A grid company wants its 500 kV lines inspected without sending people out on the wire or switching the line off. I'd like us to build them an inspection robot that travels along the ground wire above the live conductors, films the line and its fittings, and is steered by radio with live pictures. The ground wire is a 16 mm steel strand. Dampers and clamps sit on it, each taking up to 250 mm of its length, and the robot has to get past them by itself. It must never fall: while it crosses, whatever still holds the wire has to carry the whole machine.

It should do 20 m/min, cope with 30 degree slopes and run five hours on a charge, outdoors and in rain. The field up there is strong, so it has to stay at the wire's potential. If the computer hangs or someone hits stop, it must stop and hold. A lineman must be able to get a dead one off the wire with hand tools and a rope. They haul it up the tower, so no more than 50 kg, and packed for the haul it should stay within 850 mm long, 400 mm wide and 1200 mm high, not counting antennas and loose cables.

We'll sell about ten a year. It's a premium product: reliability comes before price, but don't waste money. We're a small machining and sheet metal shop. There's no budget for moulds or casting patterns, and one fitter puts each robot together.

The designer's answer:

**490 N on one hold**

At the 50 kg limit the robot weighs 490 N, and during a crossing all of it hangs from one place. On a 30 degree slope, 490 × sin 30 = 245 N pulls it along the wire. These two forces size the arms, wheels and grips.

**Two arms and a box that moves**

Three arms would always leave two on the wire, with no balancing. But an arm with its carriage comes to about 9 kg, and the two-armed robot is already estimated at 44.5 kg, so a third breaks the limit. With two arms, the weight must move under the one that holds. Separate ballast would be dead mass. The electrical box, about 20 kg with its 9 kg battery, does the job instead: it slides 300 mm each way under the rail.

The arms stand 240 to 500 mm apart. Each head's feelers reach 95.5 mm from the wheel's middle, so full spread leaves 500 − 191 = 309 mm for a fitting. The rail is 763 mm over its cover plugs; another 100 mm of spread would take it past 850.

To cross, one arm grips and the box slides towards it. The free arm lifts; its open jaws need 33 mm to clear the wire. The gripping arm's turn joint then swings the rail aside: 25 degrees at full spread moves the free wheel 500 × sin 25 = 211 mm. With the jaws backed off a few millimetres, their lips stay under the wire and the holding wheel can roll up to the fitting.

The rear arm is the front one turned half round, so the offset tubes and motors balance each other across the wire.

**An arm whose load runs down its own axis**

The wheel sits on top of the wire, so the arm must pass beside it. With the whole column set to the side, the lift and turn bearings would carry 490 N × 96 mm = 47 N m all the time. I put the column under the wheel and offset only a 35 mm aluminium tube, through a pair of 5 mm elbow plates. At the tube's lower pin holes, 47 N m over about 1,600 mm³ gives 29 MPa. On a slope, 245 N along the wire, 228 mm higher, bends the tube the other way and adds at most 27 MPa. At the holes' edges the 29 MPa can triple to 88, against 276 at yield and about 97 in fatigue for 6061-T6.

The lift travels 150 mm. Its 32 mm gear motor stands inside the 50 mm slide. Stacked below it, the motor would make the arm 78 mm taller. It gives 1.2 N m at 250 rpm to a Tr16 × 2 screw: 8.3 mm/s, and 680 N at 18% efficiency, against 490 N. When the robot leans 12 degrees, the slide's bushes add about 150 N of friction, and the 640 N of such a lift leave little of the rated force. As that friction is a guess, force and motor heat are to be measured before release.

The same motor turns the column through a 60-tooth worm wheel. At 28% efficiency that is 1.2 × 60 × 0.28 = 20 N m, or 40 N of side push at a 500 mm stride. A spur train would need a brake to hold its place.

**Rolling, gripping and bonding**

Each wheel has a 42 mm gear motor in line with its axle. A belt drive would be narrower, but the two heads span only 360 mm. At 127 rpm a 50 mm running diameter gives 20 m/min. The slope asks 245 / 2 × 0.025 = 3.1 N m per wheel against 3.3 rated. One wheel alone needs 6.1 against a peak of 7.

Rolling up 30 degrees needs a friction coefficient of tan 30 = 0.58, which a wet wire may not give. Then the arms grip in turn and the spacing screw inches the robot along, with 420 N against 245.

Two jaws close on a left- and right-hand Tr8 × 1.5 screw. A single moving jaw would drag the head sideways. I estimate at least 220 N per jaw at the wire. At a friction of 0.4, jaws and wheel on one arm hold (2 × 220 + 424) × 0.4 = 346 N against 245, or 261 N when the other wheel carries half the weight.

A conductive TPU tyre, nickel-plated hub and axle, and a sprung brush bond the robot to the wire.

**Moving 20 kg under a rail**

Two aluminium bars carry profile guides above for the arms and below for the box. Belts would need brakes, so Tr12 × 2 screws move both. The spacing screw has two hands and keeps the arms symmetrical. Gears of 32, 32 and 18 teeth fold each motor back beside the rail and give 14.8 mm/s. At 20% efficiency the screw pushes 420 N; the box on a 30 degree slope needs 98.

Each arm stands on four carriages in rows 56 mm apart. The worst case is one arm gripping on a 30 degree slope with its lift up: as much as 245 N acts 723 mm above the carriages. That is 177 N m, or about 1.7 kN on the worst carriage, rated 3.72 kN. Nearly all of it can pull on one M3 guide screw, which yields at about 2.3 kN. The longer lifts, 392 mm higher when up, bring 2.5, so every guide hole needs a screw, not every third.

**Ten a year without moulds**

Housings, cheeks and carriage plates are milled from 6061-T6, with related bearing seats bored in one set-up; the elbow plates are cut from it by laser. Columns, slides, cups and caps are turned. The box is folded 5052 sheet, so its seam holes have play for the bends. Worms and axles are 42CrMo4. The small wheel cover is printed in PA12, as it carries no load.

Motors, screws, guides, bearings, worm wheels, drives, battery, cameras and radios are bought. Six of the ten motors are the same type.

**Stopping, and cables that follow**

The stop button and the computer's watchdog cut one supply, which alone feeds the wheel brakes, the drives' enable inputs and the main relay. Each brake holds 0.2 × 36 / 0.025 = 288 N at the wheel. The other axes rely on their screws and worms.

A 10 mm harness runs down inside each arm tube, then hangs in a loop to a plug on the box. The tube's pins are short so that they leave its middle free.

**Building and servicing**

The fitter builds the rail first, then the end cases, turn joints and heads. Each 6902 is pressed onto the bare axle, so neither balls nor gearhead take the press force. The box shell goes under its hanger and the equipped tray is raised into it. The battery charges in place. Changing it means taking out 18 seam screws, lowering the tray and lifting off the deck that clamps the battery.

**Check against the brief**

- 16 mm wire: met; the tyre's groove has an 8.5 mm radius.
- 250 mm fittings: the 309 mm gap meets it. The crossing, run by the computer alone, is to be tested. By my mass estimate the robot stays level to a stride of 265 mm and leans 12 degrees at 500, where the two lifts still raise the free wheel 43 mm. That lean is the price of two arms.
- Whole robot on one arm: the tube and the carriages carry it by calculation, but the guides need their extra screws; the whole load path is to be proof-loaded.
- 20 m/min: 127 rpm gives 19.95, so there is no margin, and a squeezed tyre runs slower: the motors need more speed at the same torque; to be tested with the tyre loaded.
- 30 degrees: motor torque has only 7% to spare for rolling resistance, so it isn't shown until that is measured; traction and grip are to be tested. The lifts must be set apart there to keep both wheels loaded; their 150 mm level the rail up to an arm spacing of 260. Crossing a 250 mm fitting on that slope is missed: the upright heads take 191 / cos 30 = 221 mm along the wire, so the wheels must stand 250 + 221 = 471 mm apart, which is 235 mm in height, and the lifts can differ by only 150. The uphill feeler's paddle needs 85.5 × tan 30 + 38 − 25 / cos 30 = 59 mm to clear the rising wire, and a lean of about 7.3 degrees, at 471 × cos 30 = 408 mm between level 265 and full spread, takes 408 × sin 7.3 = 52. Their travel must grow to at least 235 + 59 + 52 = 346 mm; mass, packed height, carriage loads and lift force are then to be worked out again.
- Five hours: 25.6 V × 36 Ah = 922 Wh allows 184 W; I estimate 160 W. Cold or aged to 80%, the battery allows only 147, so a larger one must be weighed against the 50 kg. To be tested.
- Rain and wire potential: the box's seams, the columns and the wheel motors' sleeves have seals, but the other motor sleeves, the joints between head housings and cheeks, and the rail's gear covers have none. At assembly the fitter runs silicone sealant round these joints and over the sleeves' set screws, from outside, where it doesn't part the metal faces; this sealant isn't in the model yet. Each wheel is bonded through its brush. Both to be tested.
- Stop and hold: the brakes' torque meets it, but on a steep wet wire the braked tyres may slip, and a stop also disables the grips. Such slopes must be travelled with one arm gripping; to be tested. At a friction of 0.1 a screw holds up to a lead of 5.7 degrees. The common Tr12 × 3 and Tr16 × 4 have 5.2, too near it for a line that vibrates, so rail and lifts have the finer Tr12 × 2 and Tr16 × 2, with 3.3 and 2.4 degrees, and move more slowly for it. The grip screws have 3.8, the worms 4.5. Holding under vibration is to be tested.
- Dead robot: to be tested. A 3 mm hexagon key opens the jaws, but the robot must then be raised 33 mm, or 59 on a 30 degree slope, and turned off the wire, since its heads reach over it from opposite sides. The four rope eyes are under the box, below the centre of mass, so they only steady it and a sling has to take the weight. Each slide head therefore has a lifting eye milled on its top, well above the centre of mass. The whole 490 N on one eye puts 490 / 140 = 3.5 MPa in its ring. The eyes are to be proof-loaded, and the way the sling is led past the wire belongs to the test.
- 50 kg: to be weighed. The budget is 41 kg, but the pieces add up to about 44.5. The longer lifts add 196 mm of column, slide, screw and nut post to each arm, at about 8 g/mm, which makes 47.6.
- Packed size: length and width are met at 763 × 360 mm with the box centred; the height is missed once the longer lifts are in. Today it is 1158 mm with the lifts up and 1008 with them down. The longer lifts must be packed down, and as their columns grow by the same 196 mm as the travel, that makes 1204, 4 over the limit. Shorter feeler paddles, which need less travel, must win this back. On the ground it needs a cradle, since the camera dome hangs 47 mm below the feet.
- Radio and live pictures: a modem and a video transmitter have an antenna each; range is to be tested.
- Ten a year without moulds: met; the tyres can be printed too.
- One fitter: to be shown on the first build; the equipped tray, about 15 kg, needs a lift table.
- Reliability: not shown; screws, nuts, tyres and cables need an endurance test.
- Price: not costed.

The model that follows doesn't yet have the longer lifts. We can't release the robot for work on a line until they and the extra guide screws are in.

design.py (build123d, millimetres) builds the pieces and their assembly, and ends with product, the parts list, where each made piece names the folder of its shop programs. Its other words: bodies: what moves as one, the first standing still; joins: how the copies of a body hold; joints: a tree, each at 0 in the pose drawn; couples: gears, screws, belts and cables; cables: drawn only; order: each copy with the way it comes from, and how far; show: about six seconds of the product at work; stands: false if it is held, hung or bolted down; mounted: what a wall, door or bench holds; yearly: how many are made in a year; spec: the ratings, loads, sizes and flows of such a product; drives: what moves each axis; tools: tool points with their payload; tolerances: datums, sizes and fits that matter, by piece. Part 1 of 5:

FILE: design.py
"""Two-arm inspection robot for the ground wire of a 500 kV line. X runs across the wire, Y along it, Z up."""

import math
from functools import cache

from build123d import *


# Metric screws: pitch, clearance hole, socket head, key
PITCH = {2: 0.4, 3: 0.5, 4: 0.7, 5: 0.8, 6: 1, 8: 1.25}
CLEAR = {2: 2.4, 3: 3.4, 4: 4.5, 5: 5.5, 6: 6.6, 8: 9}
HEAD = {2: 3.8, 3: 5.5, 4: 7, 5: 8.5, 6: 10}
KEY = {2: 1.5, 3: 2.5, 4: 3, 5: 4, 6: 5, 8: 6}
COUNTERBORE = {3: 6.2, 4: 8, 5: 10}
THIN_NUT = 4  # ISO 4035 M8
LEAD_IN = 0.5
FIT, TIGHT = 0.04, 0.02  # FIT comes off a spigot that slips into its bore, TIGHT off the bore of a dowel or ring that is pressed in
UP, DOWN, RIGHT, LEFT, BACK, FRONT = (0, 0, 1), (0, 0, -1), (1, 0, 0), (-1, 0, 0), (0, 1, 0), (0, -1, 0)

# Bearings: bore, outside, width
B686, B698, B6001, B6902, B6812, THRUST = (6, 13, 5), (8, 19, 6), (12, 28, 8), (15, 28, 7), (60, 78, 10), (8, 19, 7)
B708 = (8, 22, 7)  # angular contact: opposed pairs take the thrust of the worms and of the rail's screws
KEY_W, KEY_L, KEY_SHAFT, KEY_HUB = 5, 20, 3, 2.3  # DIN 6885 A 5 x 5 x 20 and its keyways
MOTOR_KEY_W, MOTOR_KEY_L, MOTOR_KEY_SHAFT, MOTOR_KEY_HUB, MOTOR_KEY_Z = 3, 16, 1.8, 1.4, 13  # DIN 6885 A 3 x 3 x 16, as 42 mm gearheads have it in their 8 mm shaft

# Gear motors: diameter, length, pilot, pilot height, shaft, shaft length, hole circle, holes, thread
JOINT_MOTOR = (32, 78, 16, 2, 6, 20, 26, 4, 3)
WHEEL_MOTOR = (42, 102, 28, 2, 8, 23, 35, 4, 3)
GRIP_MOTOR = (19, 80, 10, 1, 4, 13, 14, 2, 2)
FLAT = 0.5  # depth of the flat on the other motors' shafts
SLEEVE_D, SLEEVE_BORE, SLEEVE_L, SLEEVE_END, SLEEVE_SPIGOT, SLEEVE_SEAT = 38, 33, 100, 6, 36, 6

# Electrical box
BOX_W, BOX_L, BOX_H, BOX_Z = 290, 460, 195, 80
BOX_TOP = BOX_Z + BOX_H
SHELL_T, TRAY_T, TRAY_H = 2, 3, 26
TRAY_PLAY, SEAM_HOLE = 0.8, 5.5  # they take up what the folds of shell and tray stray
CORNER_SLIT = 1  # sealed from behind; it lets the shell's walls spring in to the tray under their screws
TRAY_W, TRAY_L = BOX_W - 2 * (SHELL_T + TRAY_PLAY), BOX_L - 2 * (SHELL_T + TRAY_PLAY)
FLOOR = BOX_Z + TRAY_T
CORD, CORD_H, CORD_SQUEEZE = 6, 4, 1.3  # sponge strip in the tray's corners and over its rim
INSIDE_W, INSIDE_L = BOX_W - 2 * SHELL_T, BOX_L - 2 * SHELL_T
GASKET_Z, GASKET_TOP = BOX_Z + TRAY_H - CORD_SQUEEZE + CORD_H / 2, TRAY_H - CORD_SQUEEZE + CORD_H
SEAM_Z, END_SCREWS, SIDE_SCREWS = BOX_Z + 16, (-126, -42, 42, 126), (-200, -100, 0, 100, 200)
CLINCH_HOLE = 5.4  # for self-clinching nuts M4
BACKING_W, BACKING_L, BACKING_T = 276, 112, 4
DOME_Y, DOME_R, DOME_RING_D, DOME_RING_H, DOME_PCD, DOME_FLANGE = -148, 55, 132, 14, 124, 115
DOME_HOLE, CAMERA_D, CAMERA_H = 104, 106, 110
FOOT_X, FOOT_Y, POST_D, POST_H = 130, 215, 16, 23
SOLE_D, SOLE_TIP, SOLE_H, SOLE_PLATE, STUD_L = 20, 16.8, 10, 1.5, 15  # rubber foot with an M6 stud
EYE_X, EYE_Y = 128, (-105, 155)
BUTTON_X, LAMP_X, BUTTON_Z = -117, -93, (173, 140)
ANTENNA_Y, ANTENNA_Z, ANTENNA_L = -74, 132, 250
SOCKET_D, TOP_SOCKETS, REAR_SOCKET = 20, [(118, 122), (-118, 106), (118, 156), (-95, 146), (-95, 186), (118, 190)], (-110, 232)
HYBRID_D, TOP_HYBRID, REAR_HYBRID = 24, (118, 86), (-110, 195)  # the sockets of the two head harnesses
ISOLATOR_AT, CHARGE_AT, VENT_AT = (-70, 232), (70, 232), (0, 240)  # x and z on the rear wall
BATTERY_W, BATTERY_L, BATTERY_H, BATTERY_Y = 260, 175, 135, 33
PAD_T, PAD_FREE, DECK_PLAY, DECK_FOOT, DECK_SCREWS = 4, 6, 1, 22, (-100, 0, 100)
CHOCK_L, CHOCK_H, CHOCK_T, CHOCK_Y, CHOCK_Z = 80, 14, 10, 50, 96.5  # between the battery's ends and the tray's walls
DECK_L, DECK_H = BATTERY_L + 2 * (DECK_PLAY + TRAY_T), BATTERY_H + PAD_T + TRAY_T
DECK_TOP, DECK_FRONT, DECK_REAR = FLOOR + DECK_H, BATTERY_Y - DECK_L / 2, BATTERY_Y + DECK_L / 2
DRIVE, DRIVE_PITCH = (36, 62, 20), (41, 86)
RADIO, RADIO_X, RADIO_Y = (62, 56, 44), 103, -161
CONVERTER, CONVERTER_X, CONVERTER_Z, TILT = (56, 60, 14), 84, 170, (36, 36, 16)
EAR = 9  # how far a module's mounting ears stand out
PC104, PC_PITCH, PC_X, PC_Z, PC_BASE = (96, 90), 15.24, -68, 156, (116, 96)  # PC/104 stack
BOARD, BOARD_T, BOARD_HOLES, BOARD_X, BOARD_Z, STANDOFF = (120, 90), 1.6, (110, 80), 62, 158, 10
BOARD_PLUGS = {"battery": (-50, 14), "drives": (50, 14), "logic": (-49, -14), "enable": (50, -8), "brakes": (50, -24), "panel": (-26, -38), "computer": (16, -38)}

# Rail
RAIL_Z, BAR_X, BAR_W, BAR_H, BAR_L = 326, 25, 18, 30, 692
BAR_SCREW, BAR_POCKET = 9, 2
GUIDE_W, GUIDE_T, GUIDE_L, GUIDE_H, GUIDE_PITCH, GUIDE_HOLES = 12, 8, 650, 13, 75, 9  # miniature profile rail 12
BLOCK_W, BLOCK_L, BLOCK_HOLES = 27, 45.4, 20  # its long carriage
BLOCK_PITCH = 56  # each arm stands on two carriages a rail, which take its pitching moment as a couple
SCREW_Z, RAIL_SCREW_D, RAIL_LEAD = 12, 12, 2  # Tr12 x 2
NUT_W, NUT_L, NUT_BELOW, NUT_HOLES = 22, 32, 10, 20
SLIDE_FACE = BAR_H / 2 + GUIDE_H
# On one arm the box keeps the robot level up to a stride of 265; at 500 it hangs 12 degrees over, and the two lifts raise the free wheel 43 where its jaws need 33
ARM_Y, SPACING, BOX_TRAVEL, BOX_BALANCE = 130, (240, 500), 300, 270
HANGER_Y = 12  # over the box's centre of mass
BOX_RANGE = (-BOX_TRAVEL - HANGER_Y, BOX_TRAVEL - HANGER_Y)
BUFFER_D, BUFFER_GAP = 10, 1.5
BUFFER_OFF = NUT_L / 2 + BUFFER_GAP + BUFFER_D / 2
BUFFERS = [(side * y, z) for side in (-1, 1) for y, z in ((BOX_TRAVEL + BUFFER_OFF, -8), (SPACING[1] / 2 + BUFFER_OFF, 8), (SPACING[0] / 2 - BUFFER_OFF, 8))]  # they stop the nuts
SWITCH_L, SWITCH_GAP, SWITCH_Z = 24, 1, 6  # M5 inductive limit switches
RAIL_SWITCHES = [(-BOX_TRAVEL - NUT_L / 2, -SWITCH_Z), (BOX_TRAVEL + NUT_L / 2, -SWITCH_Z), (-SPACING[1] / 2 - NUT_L / 2, SWITCH_Z), (NUT_L / 2 - SPACING[0] / 2, SWITCH_Z)]
END_W, END_H, END_R, END_T, COVER_T, COVER_WALL, COVER_SCREWS = 150, 50, 4, 12, 22, 2.5, (140, 40)
END_Y = BAR_L / 2 - BAR_POCKET
MODULE, GEAR_TEETH, PINION_TEETH, GEAR_FACE, GEAR_HUB, BACKLASH = 1, 32, 18, 7, 14, 0.08
END_HOLE, IDLER_BORE, IDLER_TEETH_Z = 17, 6.1, GEAR_FACE - 0.25
IDLER_X = -math.sqrt((MODULE * (GEAR_TEETH + PINION_TEETH) / 2) ** 2 - SCREW_Z**2)
MOTOR_X = IDLER_X - MODULE * GEAR_TEETH
HANGER_W, HANGER_L, HANGER_WEB, HANGER_BOLTS = 90, 120, 9, (64, 92)
HANGER_SEAL = (10, 1.15)  # the seat of an O-ring 7 x 1.5 round each bolt
HANGER_H = RAIL_Z - SLIDE_FACE - BOX_TOP

# Turn joint
PLATE_Z, PLATE_T, PLATE_R, PILOT_D, PILOT_H = RAIL_Z + SLIDE_FACE, 8, 14, 58, 2.5
DRAIN_D, DRAIN_PCD = 4.5, 43
HOUSE_Z, HOUSE_D, HOUSE_H, HOUSE_PCD, HOUSE_LIP = PLATE_Z + PLATE_T, 94, 90, 86, 8
CAP_Z, CAP_T, CAP_SPIGOT, END_PLAY = HOUSE_Z + HOUSE_H, 6, 2, 0.3
HOUSE_STEP_D, KEY_WAY_D, CAP_GROOVE_D, CAP_GROOVE = B6812[1] - 6, 4.5, 69.4, (1.3, 4)
LOW_BEARING_Z, TOP_BEARING_Z = HOUSE_Z + HOUSE_LIP, CAP_Z - CAP_SPIGOT - B6812[2]
WORM_MODULE, WORM_TEETH, WORM_D, WORM_L, WORM_Z = 1.25, 60, 16, 26, 430
WORM_ANGLE = math.degrees(math.asin(WORM_MODULE / WORM_D))
WORM_LEAD = math.pi * WORM_MODULE / math.cos(math.radians(WORM_ANGLE))
WORM_X = -(WORM_D + WORM_TEETH * WORM_LEAD / math.pi) / 2
WORM_SHOULDERS, WORM_END, WORM_SHAFT = (-29, 20), 35.5, 11.5
WORM_BLOCK, WORM_BLOCK_L, WORM_FLANGE_T, WORM_FLANGE_HOLES, PLUG_D, PLUG_L, PLUG_NOSE = 44, 92, 16, 32, 24, 10, 2
WHEEL_FACE, WHEEL_BORE, WHEEL_HUB_D, WHEEL_HUB_L, POT_H = 12, B6812[0] + 2 * FIT, 69, 22, 8  # worm wheel and ring potentiometer
POT_BORE, POT_WAY_D, POT_WAY_X = 64, 6, 40.5  # its lead lies in that groove while the column is lowered into the housing
POT_Z = TOP_BEARING_Z - WHEEL_HUB_L - POT_H
SPACER_Z = LOW_BEARING_Z + B6812[2]
TURN_SWITCH_Z = (SPACER_Z + POT_Z) / 2
COUPLING_D, COUPLING_L, COUPLING_SCREWS = 14, 20, (4.5, 15.5)
COUPLING_Y = WORM_SHOULDERS[1] + B708[2] + 0.5

# Column and lift
COLUMN_D, COLLAR_D, COLLAR_Z, COLUMN_TOP, COLUMN_BORE = 66, 72, 562, 604, 50.6
COLUMN_Z = LOW_BEARING_Z + 0.5
BUSH_D, BUSH_L, LOW_BUSH_Z = 55, 20, 530
RING_D, RING_H, RING_FLANGE_D, RING_FLANGE_T, RING_PCD, WIPER_D, WIPER_H = 60, 8, 72, 3, 64, 56, 4
TAB_REACH, TAB_W, TAB_T = 50, 30, 1
FOOT_T, FOOT_PCD = 4, 55.3
GUIDE_KEY_Z, GUIDE_KEY_W, GUIDE_KEY_L, KEY_FLAT, KEY_SCREWS, KEY_DEPTH = 573, 8, 16, 33, 20, 3
KEY_SEAT, CUP_HOLE, NUT_POST_END = GUIDE_KEY_L + 5, 13, 13
LIFT_RANGE, OVERRUN, LIFT_SWITCH_Z = (-40, 110), 1, 522
SLIDE_D, SLIDE_Z, SLIDE_TOP, SLIDE_BORE = 50, 418, 708, 37
CUP_D, CUP_Z, CUP_H, CUP_LIP, CUP_SPIGOT, MOTOR_CUP_H, CUP_WALL = 40, 580, 19, 2.5, 33, 29, 5
LIFT_MOTOR_Z, THRUST_Z = CUP_Z + CUP_H + MOTOR_CUP_H, CUP_Z + B698[2] + CUP_LIP
LIFT_COUPLING_Z = THRUST_Z + THRUST[2] + THIN_NUT + 0.5
LIFT_SCREW_D, LIFT_LEAD, LIFT_SCREW_Z = 16, 2, 407  # Tr16 x 2
NUT_POST_Z, NUT_POST_L, NUT_POST_D, NUT_POST_WAIST, NUT_POST_BORE, NUT_PCD, NUT_FLANGE_T = 371, 158, 35, 27, 22, 28.5, 5
STRIP_FLOOR, STRIP_T, STRIP_Z, STRIP_L, MAGNET_GAP = 22, 1.8, 458, 178, 0.5  # linear potentiometer, potted flush in the slide
LIFT_LEAD_Z, LIFT_LEAD_D, LIFT_GROMMET_D = 658, 3.5, 10
HEAD_CAP_D, HEAD_CAP_Z, HEAD_CAP_H, HEAD_KNOB_D, HEAD_KNOB_H = 55, 668, 43, 34, 3
HEAD_EYE_D, HEAD_EYE_T, HEAD_EYE_HOLE, HEAD_EYE_Z = 28, 10, 14, 59  # lifting eye, for the 8 mm shackle of a sling

# Elbow and tube
OFFSET, ELBOW_GAP, ELBOW_T, ELBOW_HOLE, LUG_H = 96, 22, 5, 8.4, 20
ELBOW_A, ELBOW_B, ELBOW_C, ELBOW_D = (-OFFSET, 631), (-45, 686), (-67, 686), (-91, 652)  # x and z of bolts A, B and dowels C, D
ELBOW_R = (17, 17, 13, 12)
TUBE_D, TUBE_BORE, TUBE_Z, TUBE_SEAT, TUBE_END, TUBE_SOCKET = 35, 29, 724, 30, 34.5, 29.5
SOCKET_FLAT, SOCKET_BORE, SOCKET_FLOOR, WINDOW = 48, 16, 30, (12, 28, 62)
PIN_D, PIN_L, HARNESS_D = 6, 10, 10  # two short pins at each end of the tube leave its middle free for the harness
TIE_W, TIE_T, TIE_STRETCH, TIE_POINTS, LEAD_OFF = 4.8, 1, 4, (2, 4), (6.5, 1.8)  # cable ties at these points of each harness's loop, and where the lift's two leads lie in them

# Head: built with z along the axle, x along the wire and y up
AXLE_Z, WIRE_D, WIRE_L, RUN_R, FLANGE_R, WHEEL_W, HUB_D = 1000, 16, 1400, 25, 33, 24, 40
WIRE_DROP = RUN_R + WIRE_D / 2
BARREL_D, BARREL_L, BARREL_BORE, BARREL_FOOT, BARREL_PCD, NECK_D, NECK_DROP = 62, 50, 48, 34, 55, 42, 68
CAN_D, CAN_END, CAN_SPIGOT, CAN_SEAT, CAN_BORE = 60, -180, 54, 10, BARREL_BORE
CAN_FLOOR, CAN_GROOVE_D, CAN_GROOVE_Z = 3, CAN_SPIGOT - 2.4, 6.5  # the groove takes an O-ring of 1.5
HOOD_L, HOOD_W, HOOD_TOP, HOOD_DROP, HOOD_R, ROOF_T, SKIRT_T = 116, 140, 28, 18, 12, 7, 3.5
NOTCH_W, NOTCH_TOP = 20, 15  # the wire passes here on a slope of 30 degrees
INNER_T, OUTER_T, CHEEK_DROP, CHEEK_BOSS = 13, 12, 25, 2
INNER_FACE, OUTER_FACE = -HOOD_L / 2 - INNER_T, HOOD_L / 2 + OUTER_T
ROOF_Y, ROOF_SCREW_X, ROOF_DOWEL_X = HOOD_TOP - ROOF_T / 2, 35, 26
CHEEK_DOWELS = (4, 4.1)
INNER_BEARING_Z, OUTER_BEARING_Z = INNER_FACE + 2, HOOD_L / 2 + 3
MOTOR_RECESS_D, MOTOR_RECESS_DEPTH = 42, 3.4
AXLE_SHOULDER_D = 17.5  # the 6902's inner ring is pressed up to it, and its seal stays clear
AXLE_COLLAR, AXLE_KEYWAY_L, AXLE_RUN_OUT, AXLE_END, AXLE_CAP_D, AXLE_CAP_PCD = 20, 20, 4, 76, 42, 35
AXLE_BORE_L, AXLE_RELIEF_D, AXLE_THREAD_Z, AXLE_CAP_BORE, AXLE_CAP_T = 24, 8.4, OUTER_BEARING_Z + B6001[2] + 0.5, 23, 4
BUMP_R, BUMP_Y, BUMP_W, BUMP_WALL, BUMP_SCREW_X = 30, 18, 34, 2.5, 36
JAW_R, JAW_BORE, JAW_T, JAW_OPEN = 50, 30, 20, 37
LINER_T, LINER_SQUEEZE, LINER_TOP, LIP_DROP, LIP_D, LIP_L = 6, 1, -8, 52.5, 8, 12
ROD_D, ROD_AT, ROD_SEAT, ROD_BUSH, ROD_BUSH_L, GUIDE_BOSS = 10, (57.5, 12), 3, 12, 10, 7  # a sloping wire passes between the closed jaws' bosses
GRIP_AT, GRIP_SCREW_D, GRIP_LEAD, GRIP_NUT_D, GRIP_NUT_L, EAR_R = (43.5, 4), 8, 1.5, 12, 18, 8  # Tr8 x 1.5; screw and rods clear the wire on that slope
GRIP_TRAVEL = JAW_OPEN - LINER_T - WIRE_D / 2 + LINER_SQUEEZE
GRIP_SLEEVE_D, GRIP_SLEEVE_L, GRIP_SPIGOT, GRIP_SEAT, GRIP_FACE = 24, 103, 22, 6, -79
GRIP_COUPLING_D, GRIP_COUPLING_L, GRIP_COUPLING_Z, GRIP_SCREWS = 12, 14, -72.5, (3.5, 10.5)
GRIP_CHAMBER, GRIP_WALL, GRIP_RELIEF_D, ROD_THREAD = 18.5, 3, 10.5, 8
GRIP_LEAD_D, GRIP_GROMMET_L = 3.5, 6
NECK_HOLE, HEAD_PLUG_D, HEAD_PLUG_THREAD, HEAD_SOCKET_IN, HEAD_PLUG_END = 20, 27, 22, 4, 11  # the connector in the neck
JUNCTION, JUNCTION_SCREWS, JUNCTION_PITCH, JUNCTION_WAY, JUNCTION_WAY_D = (44, 18, 14), 36, 9, -26.5, 7  # junction box on the head housing's rear side
PORT_D, PORT_L, SENSOR_PLUG_L, SENSOR_LEAD_D = 6, 5, 18, 2
OUTLET_R, OUTLET_ARC, OUTLET_Z = 23.6, 36, (-98, -88)  # the wheel motor's wires leave this outlet forward, between motor and sleeve
CLIP_BORE, CLIP_T, CLIP_W, CLIP_REACH, CLIP_X, CLIP_Z, CROSS_Z = 5, 1, 8, 7.5, 50, -35, -50  # the sensors' leads lie on the hood, away from all that moves
BRUSH_Z, BRUSH_TOP = -30, 6
JAW_SWITCH_AT, FEELER_AT, LENS_AT, WIRE_SENSOR_X, SENSOR_IN = (36, -12), (-11, 16), (-10, -18), -50, 6
PADDLE_OUT, PADDLE_T, PADDLE_L, PADDLE_GAP, STEM_D, KNOB_R = 14, 1.5, 54, 3, 4, 5.5  # the paddle stands that gap off the wire, level or rising 30 degrees

ON_BASE = (Align.CENTER, Align.CENTER, Align.MIN)
HANGING = (Align.CENTER, Align.CENTER, Align.MAX)


# ---------------------------------------------------------------- features

def facing(points, way=UP):
    """A place at each point, with its z pointing the given way: out of the face that is drilled, or up a screw's head."""
    return [Plane(point, z_dir=way).location for point in points]


def circle_of(count, d, z, start=0):
    return [(d / 2 * math.cos(a), d / 2 * math.sin(a), z) for a in (math.radians(start + 360 * k / count) for k in range(count))]


def grid_of(w, h, z):
    return [(x * w / 2, y * h / 2, z) for x in (-1, 1) for y in (-1, 1)]


def pair_of(x, y, z):
    return [(-x, y, z), (x, y, z)]


def section(*corners):
    """Half section of a turned piece, from corners (diameter, z) or (diameter, z, chamfer)."""
    plain, points = [Vector(c[0] / 2, c[1]) for c in corners], []
    for k, corner in enumerate(corners):
        here, beside = plain[k], (plain[k - 1], plain[(k + 1) % len(plain)])
        points += [here + (other - here).normalized() * corner[2] for other in beside] if len(corner) > 2 else [here]
    with BuildSketch(Plane.XZ) as sketch:
        Polygon(*points, align=None)
    return sketch.sketch


def ring(bore, outside, z0, z1, edge=0.3):
    return section((bore, z0, edge), (outside, z0, edge), (outside, z1, edge), (bore, z1, edge))


def drill(points, way, d, depth):
    with Locations(*facing(points, way)):
        Cylinder(d / 2, depth, align=HANGING, mode=Mode.SUBTRACT)


def seat(points, way, d, depth, lead_in=LEAD_IN):
    """A bore with a lead-in chamfer."""
    drill(points, way, d, depth)
    with Locations(*facing(points, way)):
        Cone(d / 2, d / 2 + lead_in, lead_in, align=HANGING, mode=Mode.SUBTRACT)


def tap(points, way, m, depth):
    """A blind thread, with its core hole two and a half pitches deeper."""
    drill(points, way, m, depth)
    drill(points, way, m - PITCH[m], depth + 2.5 * PITCH[m])


def counterbore(points, way, m, sink, depth):
    drill(points, way, CLEAR[m], depth)
    drill(points, way, COUNTERBORE[m], sink)


def countersink(points, way, m, depth):
    """For an ISO 10642 head."""
    seat(points, way, CLEAR[m], depth, (2.24 * m - CLEAR[m]) / 2)


def slot(at, way, length, width, depth):
    """A round-ended slot that runs along z."""
    with Locations(Plane(at, x_dir=UP, z_dir=way).location):
        with BuildPart(mode=Mode.PRIVATE) as cutter:
            with BuildSketch():
                SlotOverall(length, width)
            extrude(amount=-depth)
        add(cutter.part, mode=Mode.SUBTRACT)


def flat(d, z, length):
    """The flat for a set screw on a shaft's end, facing +y."""
    with Locations((0, d / 2 - FLAT, z)):
        Box(d, d, length, align=(Align.CENTER, Align.MIN, Align.MIN), mode=Mode.SUBTRACT)


def motor_holes(motor, z, at=(0, 0)):
    return [(at[0] + x, at[1] + y, z) for x, y, _ in circle_of(motor[7], motor[6], z, 45 if motor[7] == 4 else 0)]


def gear_outline(module, teeth, helix=0):
    """Involute teeth of 20 degrees, one of them on +x."""
    slant = math.cos(math.radians(helix))
    pitch_r, angle = module * teeth / 2 / slant, math.atan(math.tan(math.radians(20)) / slant)
    base, tip, root = pitch_r * math.cos(angle), pitch_r + module, pitch_r - 1.25 * module
    involute = lambda a: math.tan(a) - a
    half = lambda r: (math.pi / 2 - BACKLASH / module) / teeth + involute(angle) - involute(math.acos(min(base / r, 1)))
    at = lambda r, a: (r * math.cos(a), r * math.sin(a))
    low = max(base, root + 0.3 * module)
    radii, foot, step = (low, (low + tip) / 2, tip), half(low) + 0.22 * module / root, 2 * math.pi / teeth
    edges = []
    for a in (k * step for k in range(teeth)):
        rising, falling = [at(r, a - half(r)) for r in radii], [at(r, a + half(r)) for r in radii[::-1]]
        edges += [Edge.make_line(at(root, a - foot), rising[0]), Edge.make_three_point_arc(*rising), Edge.make_line(rising[2], falling[0]), Edge.make_three_point_arc(*falling),
                  Edge.make_line(falling[2], at(root, a + foot)), Edge.make_line(at(root, a + foot), at(root, a + step - foot))]
    return Face(Wire(edges))


def folded(plane, thickness, *corners):
    """Section of a bent sheet along its middle line; the inside radius is one thickness."""
    with BuildSketch(plane) as sketch:
        with BuildLine() as line:
            FilletPolyline(*corners, radius=1.5 * thickness)
        trace(line.line, line_width=thickness)
    return sketch.sketch


# ---------------------------------------------------------------- rail

GUIDE_Y = [(k - (GUIDE_HOLES - 1) / 2) * GUIDE_PITCH for k in range(GUIDE_HOLES)]
BLOCK_SCREWS = [(side * BAR_X + x, y) for side in (-1, 1) for x, y, _ in grid_of(BLOCK_HOLES, BLOCK_HOLES, 0)]
NUT_SCREWS = [(0, -NUT_HOLES / 2), (0, NUT_HOLES / 2)]


def at_height(points, z):
    return [(p[0], p[1], z) for p in points]


@cache
def plain_bar():
    with BuildPart() as bar:
        Box(BAR_W, BAR_L, BAR_H)
        for side in (-1, 1):
            tap([(0, y, side * BAR_H / 2) for y in GUIDE_Y], (0, 0, side), 3, 5.5)
            tap([(0, side * BAR_L / 2, z) for z in (-BAR_SCREW, BAR_SCREW)], (0, side, 0), 5, 12.5)
    return bar.part


def make_rail_bar():
    with BuildPart() as bar:
        add(plain_bar())
        tap([(BAR_W / 2, y, z) for y, z in BUFFERS], RIGHT, 6, 9.5)
    return bar.part


def make_switch_bar():
    with BuildPart() as bar:
        add(plain_bar())
        drill([(BAR_W / 2, y, z) for y, z in RAIL_SWITCHES], RIGHT, 5, BAR_W)  # M5 x 0.5 for the limit switches
    return bar.part


@cache
def make_end_plate():
    """z runs outward along the rail. The screw at -y is the driven one."""
    with BuildPart() as plate:
        with BuildSketch():
            RectangleRounded(END_W, END_H, END_R)
        extrude(amount=END_T)
        with BuildSketch():  # pockets that locate the bars, with relieved corners
            with GridLocations(2 * BAR_X, 1, 2, 1):
                Rectangle(BAR_W + 0.1, BAR_H + 0.1)
                with GridLocations(BAR_W - 2, BAR_H - 2, 2, 2):
                    Circle(2)
        extrude(amount=BAR_POCKET, mode=Mode.SUBTRACT)
        counterbore(grid_of(2 * BAR_X, 2 * BAR_SCREW, END_T), UP, 5, 5.2, END_T)
        screws = [(0, -SCREW_Z, END_T), (0, SCREW_Z, END_T)]
        seat(screws, UP, B708[1], B708[2], 0.3)
        drill(screws, UP, END_HOLE, END_T)
        drill([(IDLER_X, 0, END_T)], UP, 6 - TIGHT, END_T)
        seat([(MOTOR_X, 0, 0)], DOWN, SLEEVE_SPIGOT, SLEEVE_SEAT)
        drill([(MOTOR_X, 0, END_T)], UP, JOINT_MOTOR[2] + 0.1, END_T)
        counterbore(motor_holes(JOINT_MOTOR, END_T, (MOTOR_X, 0)), UP, 3, 3.2, END_T)
        drill([(MOTOR_X, END_H / 2, SLEEVE_SEAT / 2)], BACK, 3, END_H / 2)
        drill(grid_of(*COVER_SCREWS, END_T), UP, 3, END_T)
    return plate.part


def make_gear_cover():
    with BuildPart() as cover:
        with BuildSketch():
            RectangleRounded(END_W, END_H, END_R)
        extrude(amount=COVER_T)
        with BuildSketch() as room:
            Rectangle(END_W - 2 * COVER_WALL, END_H - 2 * COVER_WALL)
            with GridLocations(COVER_SCREWS[0] + 6, COVER_SCREWS[1] + 6, 2, 2):
                RectangleRounded(15, 15, 2, mode=Mode.SUBTRACT)
            fillet([v for v in room.vertices() if abs(v.X) > END_W / 2 - COVER_WALL - 0.1 or abs(v.Y) > END_H / 2 - COVER_WALL - 0.1], 4.5)
        extrude(amount=COVER_T - COVER_WALL, mode=Mode.SUBTRACT)
        counterbore(grid_of(*COVER_SCREWS, COVER_T), UP, 3, 3.2, COVER_T)
        drill([(MOTOR_X, 0, COVER_T)], UP, 16, COVER_T)  # M16 x 1: reaches the motor gear to free a dead slide
    return cover.part


def hub_gear(teeth, bore, hub):
    with BuildPart() as gear:
        revolve(section((0, 0), (GEAR_HUB, 0, 0.3), (GEAR_HUB, hub), (0, hub)), Axis.Z)
        extrude(Pos(0, 0, hub) * gear_outline(MODULE, teeth), GEAR_FACE, UP)
        seat([(0, 0, 0)], DOWN, bore, hub + GEAR_FACE, 0.3)
    return gear.part


@cache
def make_motor_gear():
    with BuildPart() as gear:
        add(hub_gear(GEAR_TEETH, JOINT_MOTOR[4], GEAR_FACE - 1))
        drill([(0, GEAR_HUB / 2, 3)], BACK, 3, GEAR_HUB / 2)
    return gear.part


@cache
def make_pinion():
    with BuildPart() as gear:
        add(hub_gear(PINION_TEETH, B708[0], GEAR_FACE))
        drill([(0, GEAR_HUB / 2, GEAR_FACE / 2)], BACK, 3, GEAR_HUB / 2)
    return gear.part


@cache
def make_idler_gear():
    """Runs on a 6 mm dowel, between end plate and cover."""
    top = COVER_T - COVER_WALL - 0.5
    with BuildPart() as gear:
        revolve(section((0, 0), (GEAR_HUB, 0, 0.3), (GEAR_HUB, top, 0.3), (0, top)), Axis.Z)
        extrude(Pos(0, 0, IDLER_TEETH_Z) * gear_outline(MODULE, GEAR_TEETH), GEAR_FACE, UP)
        seat([(0, 0, 0)], DOWN, IDLER_BORE, top, 0.3)
    return gear.part


def make_motor_sleeve():
    with BuildPart() as sleeve:
        revolve(section((SLEEVE_BORE, 0.3), (SLEEVE_SPIGOT - FIT, 0.3, LEAD_IN), (SLEEVE_SPIGOT - FIT, SLEEVE_SEAT), (SLEEVE_D, SLEEVE_SEAT), (SLEEVE_D, SLEEVE_L, 1.5),
                        (12, SLEEVE_L), (12, SLEEVE_L - SLEEVE_END), (SLEEVE_BORE, SLEEVE_L - SLEEVE_END)), Axis.Z)
    return sleeve.part


HOUSE_SCREWS = [(x * HOUSE_PCD / 2 * math.cos(math.radians(10)), y * HOUSE_PCD / 2 * math.sin(math.radians(10))) for x in (-1, 1) for y in (-1, 1)]


def make_carriage_plate():
    top = PLATE_T + PILOT_H
    with BuildPart() as plate:
        with BuildSketch():
            RectangleRounded(HOUSE_D, HOUSE_D, PLATE_R)
        extrude(amount=PLATE_T)
        revolve(section((0, PLATE_T), (PILOT_D - FIT, PLATE_T), (PILOT_D - FIT, top, LEAD_IN), (0, top)), Axis.Z)
        counterbore([(x, y + side * BLOCK_PITCH / 2, top) for side in (-1, 1) for x, y in BLOCK_SCREWS], UP, 3, top - 4.9, top)
        counterbore(at_height(NUT_SCREWS, top), UP, 4, top - 6, top)
        drill(at_height(HOUSE_SCREWS, top), UP, CLEAR[4], top)
        drill(circle_of(2, DRAIN_PCD, top, 90), UP, DRAIN_D, top)
    return plate.part


def make_hanger():
    """Its top face, at z = 0, bears on the lower carriages."""
    with BuildPart() as hanger:
        with BuildSketch():
            RectangleRounded(HANGER_W, HANGER_L, 8)
        extrude(amount=-HANGER_H)
        with BuildSketch(Plane.XY.offset(-HANGER_WEB)):
            RectangleRounded(HANGER_W - 6, HANGER_L - 52, 7)
        extrude(amount=-HANGER_H, mode=Mode.SUBTRACT)
        counterbore(at_height(BLOCK_SCREWS, -HANGER_WEB), DOWN, 3, HANGER_WEB - 4.9, HANGER_WEB)
        counterbore(at_height(NUT_SCREWS, -HANGER_WEB), DOWN, 4, HANGER_WEB - 6, HANGER_WEB)
        tap(grid_of(*HANGER_BOLTS, -HANGER_H), DOWN, 6, 16)
        drill(grid_of(*HANGER_BOLTS, -HANGER_H), DOWN, *HANGER_SEAL)
    return hanger.part


# ---------------------------------------------------------------- turn joint

WORM_FLANGE_SCREWS = grid_of(WORM_FLANGE_HOLES, WORM_FLANGE_HOLES, WORM_FLANGE_T)


@cache
def make_turn_housing():
    worm, half = WORM_Z - HOUSE_Z, WORM_BLOCK_L / 2
    with BuildPart() as housing:
        Cylinder(HOUSE_D / 2, HOUSE_H, align=ON_BASE)
        with BuildSketch(Plane.XY.offset(HOUSE_H)) as block:
            with Locations((WORM_X - WORM_BLOCK / 2, 0)):
                Rectangle(WORM_BLOCK / 2 - WORM_X, WORM_BLOCK_L, align=(Align.MIN, Align.CENTER))
            fillet(block.vertices().group_by(Axis.X)[0], 3)
        extrude(amount=-WORM_BLOCK)
        top = [(0, 0, HOUSE_H)]
        seat(top, UP, B6812[1], HOUSE_H - HOUSE_LIP)
        drill(top, UP, HOUSE_STEP_D, HOUSE_H - PILOT_H - 0.5)
        seat([(0, 0, 0)], DOWN, PILOT_D, HOUSE_LIP)
        tap(circle_of(6, HOUSE_PCD, HOUSE_H, 30), UP, 4, 7.5)
        tap(at_height(HOUSE_SCREWS, 0), DOWN, 4, 9.5)
        seat([(WORM_X, half, worm)], BACK, B708[1], WORM_BLOCK_L)
        drill([(WORM_X, -half, worm)], FRONT, PLUG_D, PLUG_L + 0.5)  # M24 x 1
        tap([(WORM_X + x, half, worm + z) for x, z, _ in WORM_FLANGE_SCREWS], BACK, 3, 10)
        drill([(WORM_X, COUPLING_Y + COUPLING_SCREWS[0], HOUSE_H - WORM_BLOCK)], DOWN, KEY_WAY_D, WORM_BLOCK / 2)
        pot, wall = POT_Z + POT_H / 2 - HOUSE_Z, HOUSE_D / 2 - B6812[1] / 2 + 2
        drill([(0, HOUSE_D / 2, pot)], BACK, 4, wall)
        drill([(POT_WAY_X, 0, HOUSE_H)], UP, POT_WAY_D, CAP_Z - POT_Z)
        drill([(HOUSE_D / 2, 0, pot)], RIGHT, 3.5, wall)
        drill([(0, HOUSE_D / 2, TURN_SWITCH_Z - HOUSE_Z)], BACK, 5, wall)  # M5 x 0.5
    return housing.part


def make_turn_cap():
    bore, (low, high), spigot = COLUMN_D + 0.4, CAP_GROOVE, END_PLAY - CAP_SPIGOT
    with BuildPart() as cap:
        revolve(section((B6812[1] - 5, spigot), (B6812[1] - FIT, spigot, LEAD_IN), (B6812[1] - FIT, 0), (HOUSE_D, 0), (HOUSE_D, CAP_T, 0.5), (bore, CAP_T, LEAD_IN),
                        (bore, high), (CAP_GROOVE_D, high), (CAP_GROOVE_D, low), (bore, low), (bore, -1), (B6812[1] - 5, -1)), Axis.Z)
        drill(circle_of(6, HOUSE_PCD, CAP_T, 30), UP, CLEAR[4], CAP_T)
    return cap.part


WORM_ROOT = WORM_D - 2.5 * WORM_MODULE
WORM_GAP = WORM_LEAD / 2 + BACKLASH - 2.5 * WORM_MODULE * math.tan(math.radians(20))  # width of the groove at its root


def worm_section():
    (front, rear), tip, half = WORM_SHOULDERS, WORM_D + 2 * WORM_MODULE, WORM_L / 2
    return section((0, front - B708[2] + 0.3), (B708[0], front - B708[2] + 0.3, LEAD_IN), (B708[0], front), (WORM_SHAFT, front), (WORM_SHAFT, -half), (tip, -half, 1.5), (tip, half, 1.5), (WORM_SHAFT, half),
                   (WORM_SHAFT, rear), (B708[0], rear), (B708[0], WORM_END, LEAD_IN), (0, WORM_END))


@cache
def make_worm():
    """One right-hand start; z = 0 lies at the wheel's centre."""
    depth = 2.25 * WORM_MODULE + 0.2
    flare = WORM_GAP / 2 + depth * math.tan(math.radians(20))
    groove = section((WORM_ROOT, -WORM_GAP / 2), (WORM_ROOT + 2 * depth, -flare), (WORM_ROOT + 2 * depth, flare), (WORM_ROOT, WORM_GAP / 2))
    turn = Solid.sweep(groove.face(), Wire([Edge.make_helix(WORM_LEAD, WORM_LEAD, WORM_D / 2)]), is_frenet=True)
    with BuildPart() as worm:
        revolve(worm_section(), Axis.Z)
        flat(B708[0], COUPLING_Y + 1.5, COUPLING_L)
        for k in range(-4, 4):
            add(Pos(0, 0, k * WORM_LEAD) * turn, mode=Mode.SUBTRACT, clean=False)
    return worm.part


def keyed_bore(bore, length):
    drill([(0, 0, length)], UP, bore, length)
    Box(bore / 2 + KEY_HUB, KEY_W, length, align=(Align.MIN, Align.CENTER, Align.MIN), mode=Mode.SUBTRACT)


WHEEL_TEETH_Z = WORM_Z - WHEEL_FACE / 2 - (TOP_BEARING_Z - WHEEL_HUB_L)


@cache
def make_worm_wheel():
    """Throated: the gaps wrap the worm, so the flanks meet it along lines."""
    pitch_r, middle = -WORM_X - WORM_D / 2, WHEEL_TEETH_Z + WHEEL_FACE / 2
    twist = math.degrees(WHEEL_FACE * math.tan(math.radians(WORM_ANGLE)) / pitch_r)
    rim = Solid.extrude_linear_with_rotation(gear_outline(WORM_MODULE, WORM_TEETH, WORM_ANGLE), (0, 0, 0), (0, 0, WHEEL_FACE), twist)  # the flanks' hollow is left out
    with BuildPart() as wheel:
        with BuildSketch(Plane.XZ):
            with Locations((0, middle)):
                Rectangle(pitch_r + WORM_MODULE, WHEEL_FACE, align=(Align.MIN, Align.CENTER))
            with Locations((-WORM_X, middle)):
                Circle(WORM_D / 2 + 1.2 * WORM_MODULE, mode=Mode.SUBTRACT)
        revolve(axis=Axis.Z)
        add(Pos(0, 0, WHEEL_TEETH_Z) * Rot(0, 0, -twist / 2) * rim)
        Cylinder(WHEEL_HUB_D / 2, WHEEL_HUB_L, align=ON_BASE)
        seat([(0, 0, WHEEL_HUB_L)], UP, WHEEL_BORE, WHEEL_HUB_L)
        keyed_bore(WHEEL_BORE, WHEEL_HUB_L)
    return wheel.part


WORM_SPIGOT = WORM_BLOCK_L / 2 - WORM_SHOULDERS[1] - B708[2]


def make_worm_flange():
    """Carries the turn motor; its spigot bears on the worm's rear bearing."""
    floor = WORM_FLANGE_T - SLEEVE_SEAT
    with BuildPart() as flange:
        with BuildSketch():
            RectangleRounded(WORM_BLOCK - 2, WORM_BLOCK - 2, 4)
        extrude(amount=WORM_FLANGE_T)
        revolve(section((0, -WORM_SPIGOT), (B708[1] - FIT, -WORM_SPIGOT, LEAD_IN), (B708[1] - FIT, 0), (0, 0)), Axis.Z)
        seat([(0, 0, WORM_FLANGE_T)], UP, SLEEVE_SPIGOT, SLEEVE_SEAT)
        drill([(0, 0, floor)], UP, JOINT_MOTOR[2] + 0.1, floor + WORM_SPIGOT)
        counterbore(motor_holes(JOINT_MOTOR, -WORM_SPIGOT), DOWN, 3, WORM_SPIGOT + 3.2, WORM_SPIGOT + floor)  # the heads pass down flutes in the spigot
        drill(WORM_FLANGE_SCREWS, UP, CLEAR[3], WORM_FLANGE_T)
        drill([(0, B708[1] / 2, COUPLING_Y + z - WORM_BLOCK_L / 2) for z in COUPLING_SCREWS], BACK, 3.5, B708[1] / 2)
        drill([(0, WORM_BLOCK / 2 - 1, floor + SLEEVE_SEAT / 2)], BACK, 3, WORM_BLOCK / 2 - 1)
    return flange.part


def shaft_coupling(d, length, bores, screws):
    with BuildPart() as coupling:
        revolve(section((bores[0], 0, 0.3), (d, 0, 0.3), (d, length, 0.3), (bores[1], length, 0.3), (bores[1], length / 2), (bores[0], length / 2)), Axis.Z)
        drill([(0, d / 2, z) for z in screws], BACK, 3, d / 2)
    return coupling.part


def make_coupling():
    return shaft_coupling(COUPLING_D, COUPLING_L, (B698[0], JOINT_MOTOR[4]), COUPLING_SCREWS)


def make_bearing_spacer():
    """Bears on the worm wheel through the potentiometer's rotor, which sits on its step and carries no load."""
    bore, step, top = B6812[0] + 0.1, POT_Z + 0.5 - SPACER_Z, POT_Z + POT_H - SPACER_Z
    with BuildPart() as spacer:
        revolve(section((bore, 0, 0.3), (COLUMN_D, 0, 0.3), (COLUMN_D, step), (POT_BORE - FIT, step), (POT_BORE - FIT, top, 0.3), (bore, top, 0.3)), Axis.Z)
        drill([(0, -COLUMN_D / 2, TURN_SWITCH_Z - SPACER_Z)], FRONT, 6, 5)  # the limit switch sees this hole at half a turn
    return spacer.part


# ---------------------------------------------------------------- column and lift

WHEEL_KEY_Z = TOP_BEARING_Z - WHEEL_HUB_L / 2


def make_column():
    up = lambda z: z - COLUMN_Z
    shoulder, key = up(TOP_BEARING_Z + B6812[2]), up(GUIDE_KEY_Z)
    with BuildPart() as column:
        revolve(section((COLUMN_BORE, 0, 0.3), (B6812[0], 0, 0.4), (B6812[0], shoulder), (COLUMN_D, shoulder, LEAD_IN), (COLUMN_D, up(COLLAR_Z)), (COLLAR_D, up(COLLAR_Z), 1.5), (COLLAR_D, up(COLUMN_TOP), 0.3),
                        (BUSH_D, up(COLUMN_TOP), LEAD_IN), (BUSH_D, up(LOW_BUSH_Z)), (COLUMN_BORE, up(LOW_BUSH_Z))), Axis.Z)
        slot((B6812[0] / 2, 0, up(WHEEL_KEY_Z)), RIGHT, KEY_L, KEY_W, KEY_SHAFT)
        with Locations((KEY_FLAT, 0, key)):
            Box(10, COLLAR_D, KEY_SEAT, align=(Align.MIN, Align.CENTER, Align.CENTER), mode=Mode.SUBTRACT)
        slot((KEY_FLAT, 0, key), RIGHT, GUIDE_KEY_L, GUIDE_KEY_W, 10)
        drill([(KEY_FLAT, y, key) for y in (-KEY_SCREWS / 2, KEY_SCREWS / 2)], RIGHT, 4, 12)
        drill([(-COLLAR_D / 2, 0, key)], LEFT, 5, 12)
        drill([(0, COLUMN_D / 2, up(LIFT_SWITCH_Z))], BACK, 5, 12)  # M5 x 0.5
        tap(circle_of(6, FOOT_PCD, 0), DOWN, 3, 6.5)
        tap(circle_of(4, RING_PCD, up(COLUMN_TOP), 45), UP, 3, 6)
    return column.part


def make_column_foot():
    """Clamps the inner rings of the turn bearings and carries the nut post; its top is the lift's lower stop."""
    floor, top = (z - LOW_BEARING_Z + FOOT_T for z in (NUT_POST_Z, SLIDE_Z + LIFT_RANGE[0] - OVERRUN))
    with BuildPart() as foot:
        revolve(section((LIFT_SCREW_D + 2, 0), (COLUMN_D, 0, 0.3), (COLUMN_D, FOOT_T), (COLUMN_BORE - FIT, FOOT_T), (COLUMN_BORE - FIT, top, LEAD_IN), (NUT_POST_D, top, LEAD_IN), (NUT_POST_D, floor), (LIFT_SCREW_D + 2, floor)), Axis.Z)
        countersink(circle_of(6, FOOT_PCD, 0), DOWN, 3, FOOT_T)
        countersink(circle_of(4, NUT_PCD, 0, 45), DOWN, 3, floor)
        drill(circle_of(3, DRAIN_PCD, 0, 30), DOWN, DRAIN_D, top)
    return foot.part


def make_nut_post():
    d, end = NUT_POST_D - FIT, NUT_POST_END
    with BuildPart() as post:
        revolve(section((NUT_POST_BORE, 0, 0.3), (d, 0, LEAD_IN), (d, end), (NUT_POST_WAIST, end + 8), (NUT_POST_WAIST, NUT_POST_L - end - 8), (d, NUT_POST_L - end), (d, NUT_POST_L, LEAD_IN), (NUT_POST_BORE, NUT_POST_L, 0.3)), Axis.Z)
        tap(circle_of(4, NUT_PCD, 0, 45), DOWN, 3, 8)
        tap(circle_of(4, NUT_PCD, NUT_POST_L, 45), UP, 3, 8)
    return post.part


def make_wiper():
    """Hugs the slide, and its tongue shuts the keyway."""
    with BuildPart() as wiper:
        with BuildSketch():
            Circle(WIPER_D / 2)
            Circle(SLIDE_D / 2 - 0.4, mode=Mode.SUBTRACT)
            with Locations((SLIDE_D / 2 - KEY_DEPTH - 0.4, 0)):
                Rectangle(KEY_DEPTH + 1, GUIDE_KEY_W + 0.4, align=(Align.MIN, Align.CENTER))
        extrude(amount=WIPER_H)
    return wiper.part


def make_wiper_ring():
    with BuildPart() as cap:
        revolve(section((WIPER_D, 0, 0.3), (RING_FLANGE_D, 0), (RING_FLANGE_D, RING_FLANGE_T, 0.3), (RING_D - 2, RING_FLANGE_T), (RING_D - 2, RING_H, 1), (SLIDE_D + 1, RING_H), (SLIDE_D + 1, WIPER_H), (WIPER_D, WIPER_H)), Axis.Z)
        drill(circle_of(4, RING_PCD, RING_FLANGE_T, 45), UP, CLEAR[3], RING_FLANGE_T)
    return cap.part


def make_collar_tab():
    """Lies under two screws of the wiper ring, and keeps the rain off the guide key."""
    with BuildPart() as tab:
        with BuildSketch() as outline:
            Circle(RING_FLANGE_D / 2)
            Rectangle(TAB_REACH, TAB_W, align=(Align.MIN, Align.CENTER))
            fillet(outline.vertices().group_by(Axis.X)[-1], 5)
            Circle(RING_D / 2 - 0.8, mode=Mode.SUBTRACT)
            split(bisect_by=Plane.YZ.offset(RING_PCD / 4))
        extrude(amount=TAB_T)
        drill(circle_of(4, RING_PCD, TAB_T, 45)[::3], UP, CLEAR[3], TAB_T)
    return tab.part


def make_guide_key():
    """The tongue points along -z; x runs along the column."""
    with BuildPart() as key:
        with BuildSketch():
            RectangleRounded(GUIDE_KEY_L + 2, KEY_SCREWS + 8, 3)
        extrude(amount=4)
        with BuildSketch():
            SlotOverall(GUIDE_KEY_L - 0.06, GUIDE_KEY_W - 0.06)
        extrude(amount=SLIDE_D / 2 - KEY_DEPTH + 0.3 - KEY_FLAT)
        drill([(0, y, 4) for y in (-KEY_SCREWS / 2, KEY_SCREWS / 2)], UP, CLEAR[4], 4)
    return key.part


CUP_SCREW_Z, HEAD_SCREW_Z = LIFT_MOTOR_Z - CUP_WALL / 2, (HEAD_CAP_Z + SLIDE_TOP) / 2
STRIP_LEAD_Z, STRIP_BED = STRIP_Z + STRIP_L - 4, STRIP_L + GUIDE_KEY_W
KEYWAY_ENDS = (GUIDE_KEY_Z - GUIDE_KEY_L / 2 - LIFT_RANGE[1] - OVERRUN, SLIDE_TOP + GUIDE_KEY_W)
SLIDE_SLOTS = [  # middle, length and radius of the floor
    (sum(KEYWAY_ENDS) / 2, KEYWAY_ENDS[1] - KEYWAY_ENDS[0], SLIDE_D / 2 - KEY_DEPTH),  # the keyway: open at the top for the wiper's tongue; its closed end is the lift's upper stop
    (STRIP_Z + STRIP_L / 2, STRIP_BED, STRIP_FLOOR),  # the potentiometer's bed
    (LIFT_SWITCH_Z - LIFT_RANGE[0] + 5, 14, SLIDE_D / 2 - 2.5),  # the limit switch sees this notch at the low end
]


def make_inner_slide():
    up, d = lambda z: z - SLIDE_Z, SLIDE_D - 0.05
    with BuildPart() as slide:
        revolve(section((SLIDE_BORE, 0), (d, 0, 1), (d, up(SLIDE_TOP), 1), (CUP_D, up(SLIDE_TOP), LEAD_IN), (CUP_D, up(CUP_Z)), (SLIDE_BORE, up(CUP_Z))), Axis.Z)
        for way, (z, length, floor) in zip((RIGHT, LEFT, BACK), SLIDE_SLOTS):
            slot(Vector(way) * SLIDE_D / 2 + Vector(0, 0, up(z)), way, length, GUIDE_KEY_W, SLIDE_D / 2 - floor)
        drill([(-STRIP_FLOOR, 0, up(STRIP_LEAD_Z))], LEFT, 4, 6)
        drill([(-SLIDE_D / 2, 0, up(LIFT_LEAD_Z))], LEFT, LIFT_GROMMET_D, 8)
        drill([(0, SLIDE_D / 2, up(z)) for z in (CUP_SCREW_Z, HEAD_SCREW_Z)], BACK, 4, SLIDE_D)
    return slide.part

def make_bearing_cup():
    """The radial bearing lies under its lip, the thrust bearing on it."""
    lip = B698[2] + CUP_LIP
    with BuildPart() as cup:
        revolve(section((B698[1] - TIGHT / 2, 0, 0.3), (CUP_D - FIT, 0, 0.3), (CUP_D - FIT, CUP_H), (CUP_SPIGOT - FIT, CUP_H), (CUP_SPIGOT - FIT, CUP_H + 2.5, LEAD_IN), (24, CUP_H + 2.5), (24, lip + THRUST[2] - 1),
                        (THRUST[1], lip + THRUST[2] - 1, 0.3), (THRUST[1], lip), (CUP_HOLE, lip), (CUP_HOLE, B698[2]), (B698[1] - TIGHT / 2, B698[2])), Axis.Z)
    return cup.part


def make_motor_cup():
    floor = MOTOR_CUP_H - CUP_WALL
    with BuildPart() as cup:
        revolve(section((CUP_SPIGOT, 0, 0.3), (CUP_D - FIT, 0, 0.3), (CUP_D - FIT, MOTOR_CUP_H, 0.3), (JOINT_MOTOR[2] + 0.1, MOTOR_CUP_H, 0.3), (JOINT_MOTOR[2] + 0.1, floor), (CUP_SPIGOT, floor)), Axis.Z)
        drill(motor_holes(JOINT_MOTOR, MOTOR_CUP_H), UP, CLEAR[3], CUP_WALL)
        drill([(0, CUP_D / 2, LIFT_COUPLING_Z + z - CUP_Z - CUP_H) for z in COUPLING_SCREWS], BACK, 3.5, 6)
    return cup.part


def make_slide_head():
    lug, depth = ELBOW_B[1] - HEAD_CAP_Z, SLIDE_TOP - HEAD_CAP_Z
    with BuildPart() as head:
        Cylinder(HEAD_CAP_D / 2, HEAD_CAP_H, align=ON_BASE)
        revolve(section((0, HEAD_CAP_H), (HEAD_KNOB_D, HEAD_CAP_H), (HEAD_KNOB_D, HEAD_CAP_H + HEAD_KNOB_H, 1), (0, HEAD_CAP_H + HEAD_KNOB_H)), Axis.Z)
        with BuildSketch(Plane.YZ):  # the lifting eye stands along the rail, as the sling pulls
            with Locations((0, HEAD_EYE_Z)):
                Circle(HEAD_EYE_D / 2)
            with Locations((0, HEAD_CAP_H)):
                Rectangle(HEAD_EYE_D, HEAD_EYE_Z - HEAD_CAP_H, align=(Align.CENTER, Align.MIN))
        extrude(amount=HEAD_EYE_T / 2, both=True)
        drill([(HEAD_EYE_T / 2, 0, HEAD_EYE_Z)], RIGHT, HEAD_EYE_HOLE, HEAD_EYE_T)
        with BuildSketch(Plane.XY.offset(lug)) as plan:
            Circle(HEAD_CAP_D / 2)
            Rectangle(7 - ELBOW_C[0], ELBOW_GAP, align=(Align.MAX, Align.CENTER))
            fillet([v for v in plan.vertices() if ELBOW_B[0] < v.X < 0 and abs(v.Y) > 1], 3.5)
        extrude(amount=LUG_H / 2, both=True)
        seat([(0, 0, 0)], DOWN, SLIDE_D, depth)
        drill([(ELBOW_B[0], ELBOW_GAP / 2, lug)], BACK, 8, ELBOW_GAP)
        drill([(ELBOW_C[0], ELBOW_GAP / 2, lug)], BACK, PIN_D - TIGHT, ELBOW_GAP)
        for side in (-1, 1):
            countersink([(0, side * HEAD_CAP_D / 2, HEAD_SCREW_Z - HEAD_CAP_Z)], (0, side, 0), 4, 5)
    return head.part


# ---------------------------------------------------------------- elbow and tube

def make_elbow_plate():
    a, b, c, d = [(x - ELBOW_A[0], z - ELBOW_A[1]) for x, z in (ELBOW_A, ELBOW_B, ELBOW_C, ELBOW_D)]
    with BuildPart() as plate:
        with BuildSketch() as outline:
            for centre, r in zip((a, b, c, d), ELBOW_R):
                with Locations(centre):
                    Circle(r)
            for first, second in ((0, 1), (0, 3), (3, 1), (2, 1)):
                add(band(*[((a, b, c, d)[k], ELBOW_R[k]) for k in (first, second)]))
            fillet(outline.vertices().sort_by_distance((c[0] - ELBOW_R[2], c[1] - ELBOW_R[2] / 2))[0], 5)
        extrude(amount=ELBOW_T)
        drill(at_height((a, b), ELBOW_T), UP, ELBOW_HOLE, ELBOW_T)
        drill(at_height((c, d), ELBOW_T), UP, PIN_D, ELBOW_T)
    return plate.part


def band(first, second):
    """What lies between the two outer tangents of two circles (centre, radius)."""
    (p, r), (q, s) = first, second
    along, spread = math.atan2(q[1] - p[1], q[0] - p[0]), math.acos((r - s) / math.dist(p, q))
    touch = lambda centre, radius, side: (centre[0] + radius * math.cos(along + side * spread), centre[1] + radius * math.sin(along + side * spread))
    return Face(Wire.make_polygon([touch(p, r, -1), touch(q, s, -1), touch(q, s, 1), touch(p, r, 1)]))


def make_arm_socket():
    """z = 0 lies at the lower elbow bolt, the centre of its round end."""
    shoulder, spigot = TUBE_Z - ELBOW_A[1], TUBE_SOCKET - FIT
    top = shoulder + TUBE_SEAT - 1
    with BuildPart() as socket:
        revolve(section((0, 0), (TUBE_D, 0), (TUBE_D, shoulder), (spigot, shoulder), (spigot, top, 1), (0, top)), Axis.Z)
        Sphere(TUBE_D / 2, arc_size2=0, align=HANGING)
        seat([(0, 0, top)], UP, SOCKET_BORE, top - SOCKET_FLOOR, 1)
        with Locations((0, ELBOW_GAP / 2 + 10, SOCKET_FLAT), (0, -ELBOW_GAP / 2 - 10, SOCKET_FLAT)):
            Box(2 * TUBE_D, 20, 2 * SOCKET_FLAT, align=HANGING, mode=Mode.SUBTRACT)
        slot((TUBE_D / 2, 0, (WINDOW[1] + WINDOW[2]) / 2), RIGHT, WINDOW[2] - WINDOW[1], WINDOW[0], TUBE_D / 2)  # the harness leaves here
        drill([(0, ELBOW_GAP / 2, 0)], BACK, 8, ELBOW_GAP)
        drill([(ELBOW_D[0] - ELBOW_A[0], ELBOW_GAP / 2, ELBOW_D[1] - ELBOW_A[1])], BACK, PIN_D - TIGHT, ELBOW_GAP)
        drill([(TUBE_D / 2, 0, shoulder + TUBE_SEAT / 2)], RIGHT, PIN_D, TUBE_D)
    return socket.part


TUBE_L = AXLE_Z - NECK_DROP + TUBE_SEAT - TUBE_Z


def make_arm_tube():
    end = TUBE_END - FIT
    with BuildPart() as tube:
        revolve(section((TUBE_SOCKET, 0, LEAD_IN), (TUBE_D, 0), (TUBE_D, TUBE_L - TUBE_SEAT - 0.5), (end, TUBE_L - TUBE_SEAT - 0.5), (end, TUBE_L, LEAD_IN), (TUBE_BORE, TUBE_L), (TUBE_BORE, TUBE_SEAT), (TUBE_SOCKET, TUBE_SEAT)), Axis.Z)
        drill([(TUBE_D / 2, 0, TUBE_SEAT / 2)], RIGHT, PIN_D, TUBE_D)
        drill([(0, TUBE_D / 2, TUBE_L - TUBE_SEAT / 2)], BACK, PIN_D, TUBE_D)
    return tube.part


# ---------------------------------------------------------------- head

BARREL_SCREWS = [(x * BARREL_PCD / 2 * math.cos(math.radians(30)), y * BARREL_PCD / 4) for x in (-1, 1) for y in (-1, 1)]
BARREL_END, CAN_SCREW_Z, JUNCTION_Y = INNER_FACE - BARREL_L, 3, JUNCTION[1] / 2 - BARREL_FOOT


@cache
def make_head_housing_front():
    """Holds the wheel motor and takes the tube in its neck; z = 0 is the face toward the motor sleeve."""
    r, neck = BARREL_D / 2, -OFFSET - BARREL_END
    with BuildPart() as housing:
        with BuildSketch():
            Circle(r)
            Polygon((-r, 0), (-r, 10 - BARREL_FOOT), (8 - r, -BARREL_FOOT), (r, -BARREL_FOOT), (r, 0), align=None)
        extrude(amount=BARREL_L)
        with Locations(*facing([(0, -BARREL_FOOT, neck)], FRONT)):
            Cylinder(NECK_D / 2, NECK_DROP - BARREL_FOOT, align=ON_BASE)
        chamfer(housing.faces().sort_by(Axis.Y)[0].edges(), 1.5)
        seat([(0, 0, BARREL_L)], UP, BARREL_BORE, BARREL_L)
        seat([(0, 0, 0)], DOWN, CAN_SPIGOT, CAN_SEAT, 1)
        seat([(0, -NECK_DROP, neck)], FRONT, TUBE_END, TUBE_SEAT)
        drill([(0, -NECK_DROP, neck)], FRONT, NECK_HOLE, NECK_DROP)
        tap(at_height(BARREL_SCREWS, BARREL_L), UP, 4, 9)
        drill([(r, JUNCTION_WAY, neck)], RIGHT, JUNCTION_WAY_D, r)
        tap([(r, JUNCTION_Y, neck + side * JUNCTION_SCREWS / 2) for side in (-1, 1)], RIGHT, 3, 7)
        drill([(NECK_D / 2, TUBE_SEAT / 2 - NECK_DROP, neck)], RIGHT, PIN_D, NECK_D)
        drill([(r, 0, CAN_SCREW_Z)], RIGHT, 3, BARREL_D)
    return housing.part


def make_head_housing_rear():
    with BuildPart() as housing:
        add(make_head_housing_front())
        mirror(about=Plane.YZ, mode=Mode.REPLACE)
    return housing.part
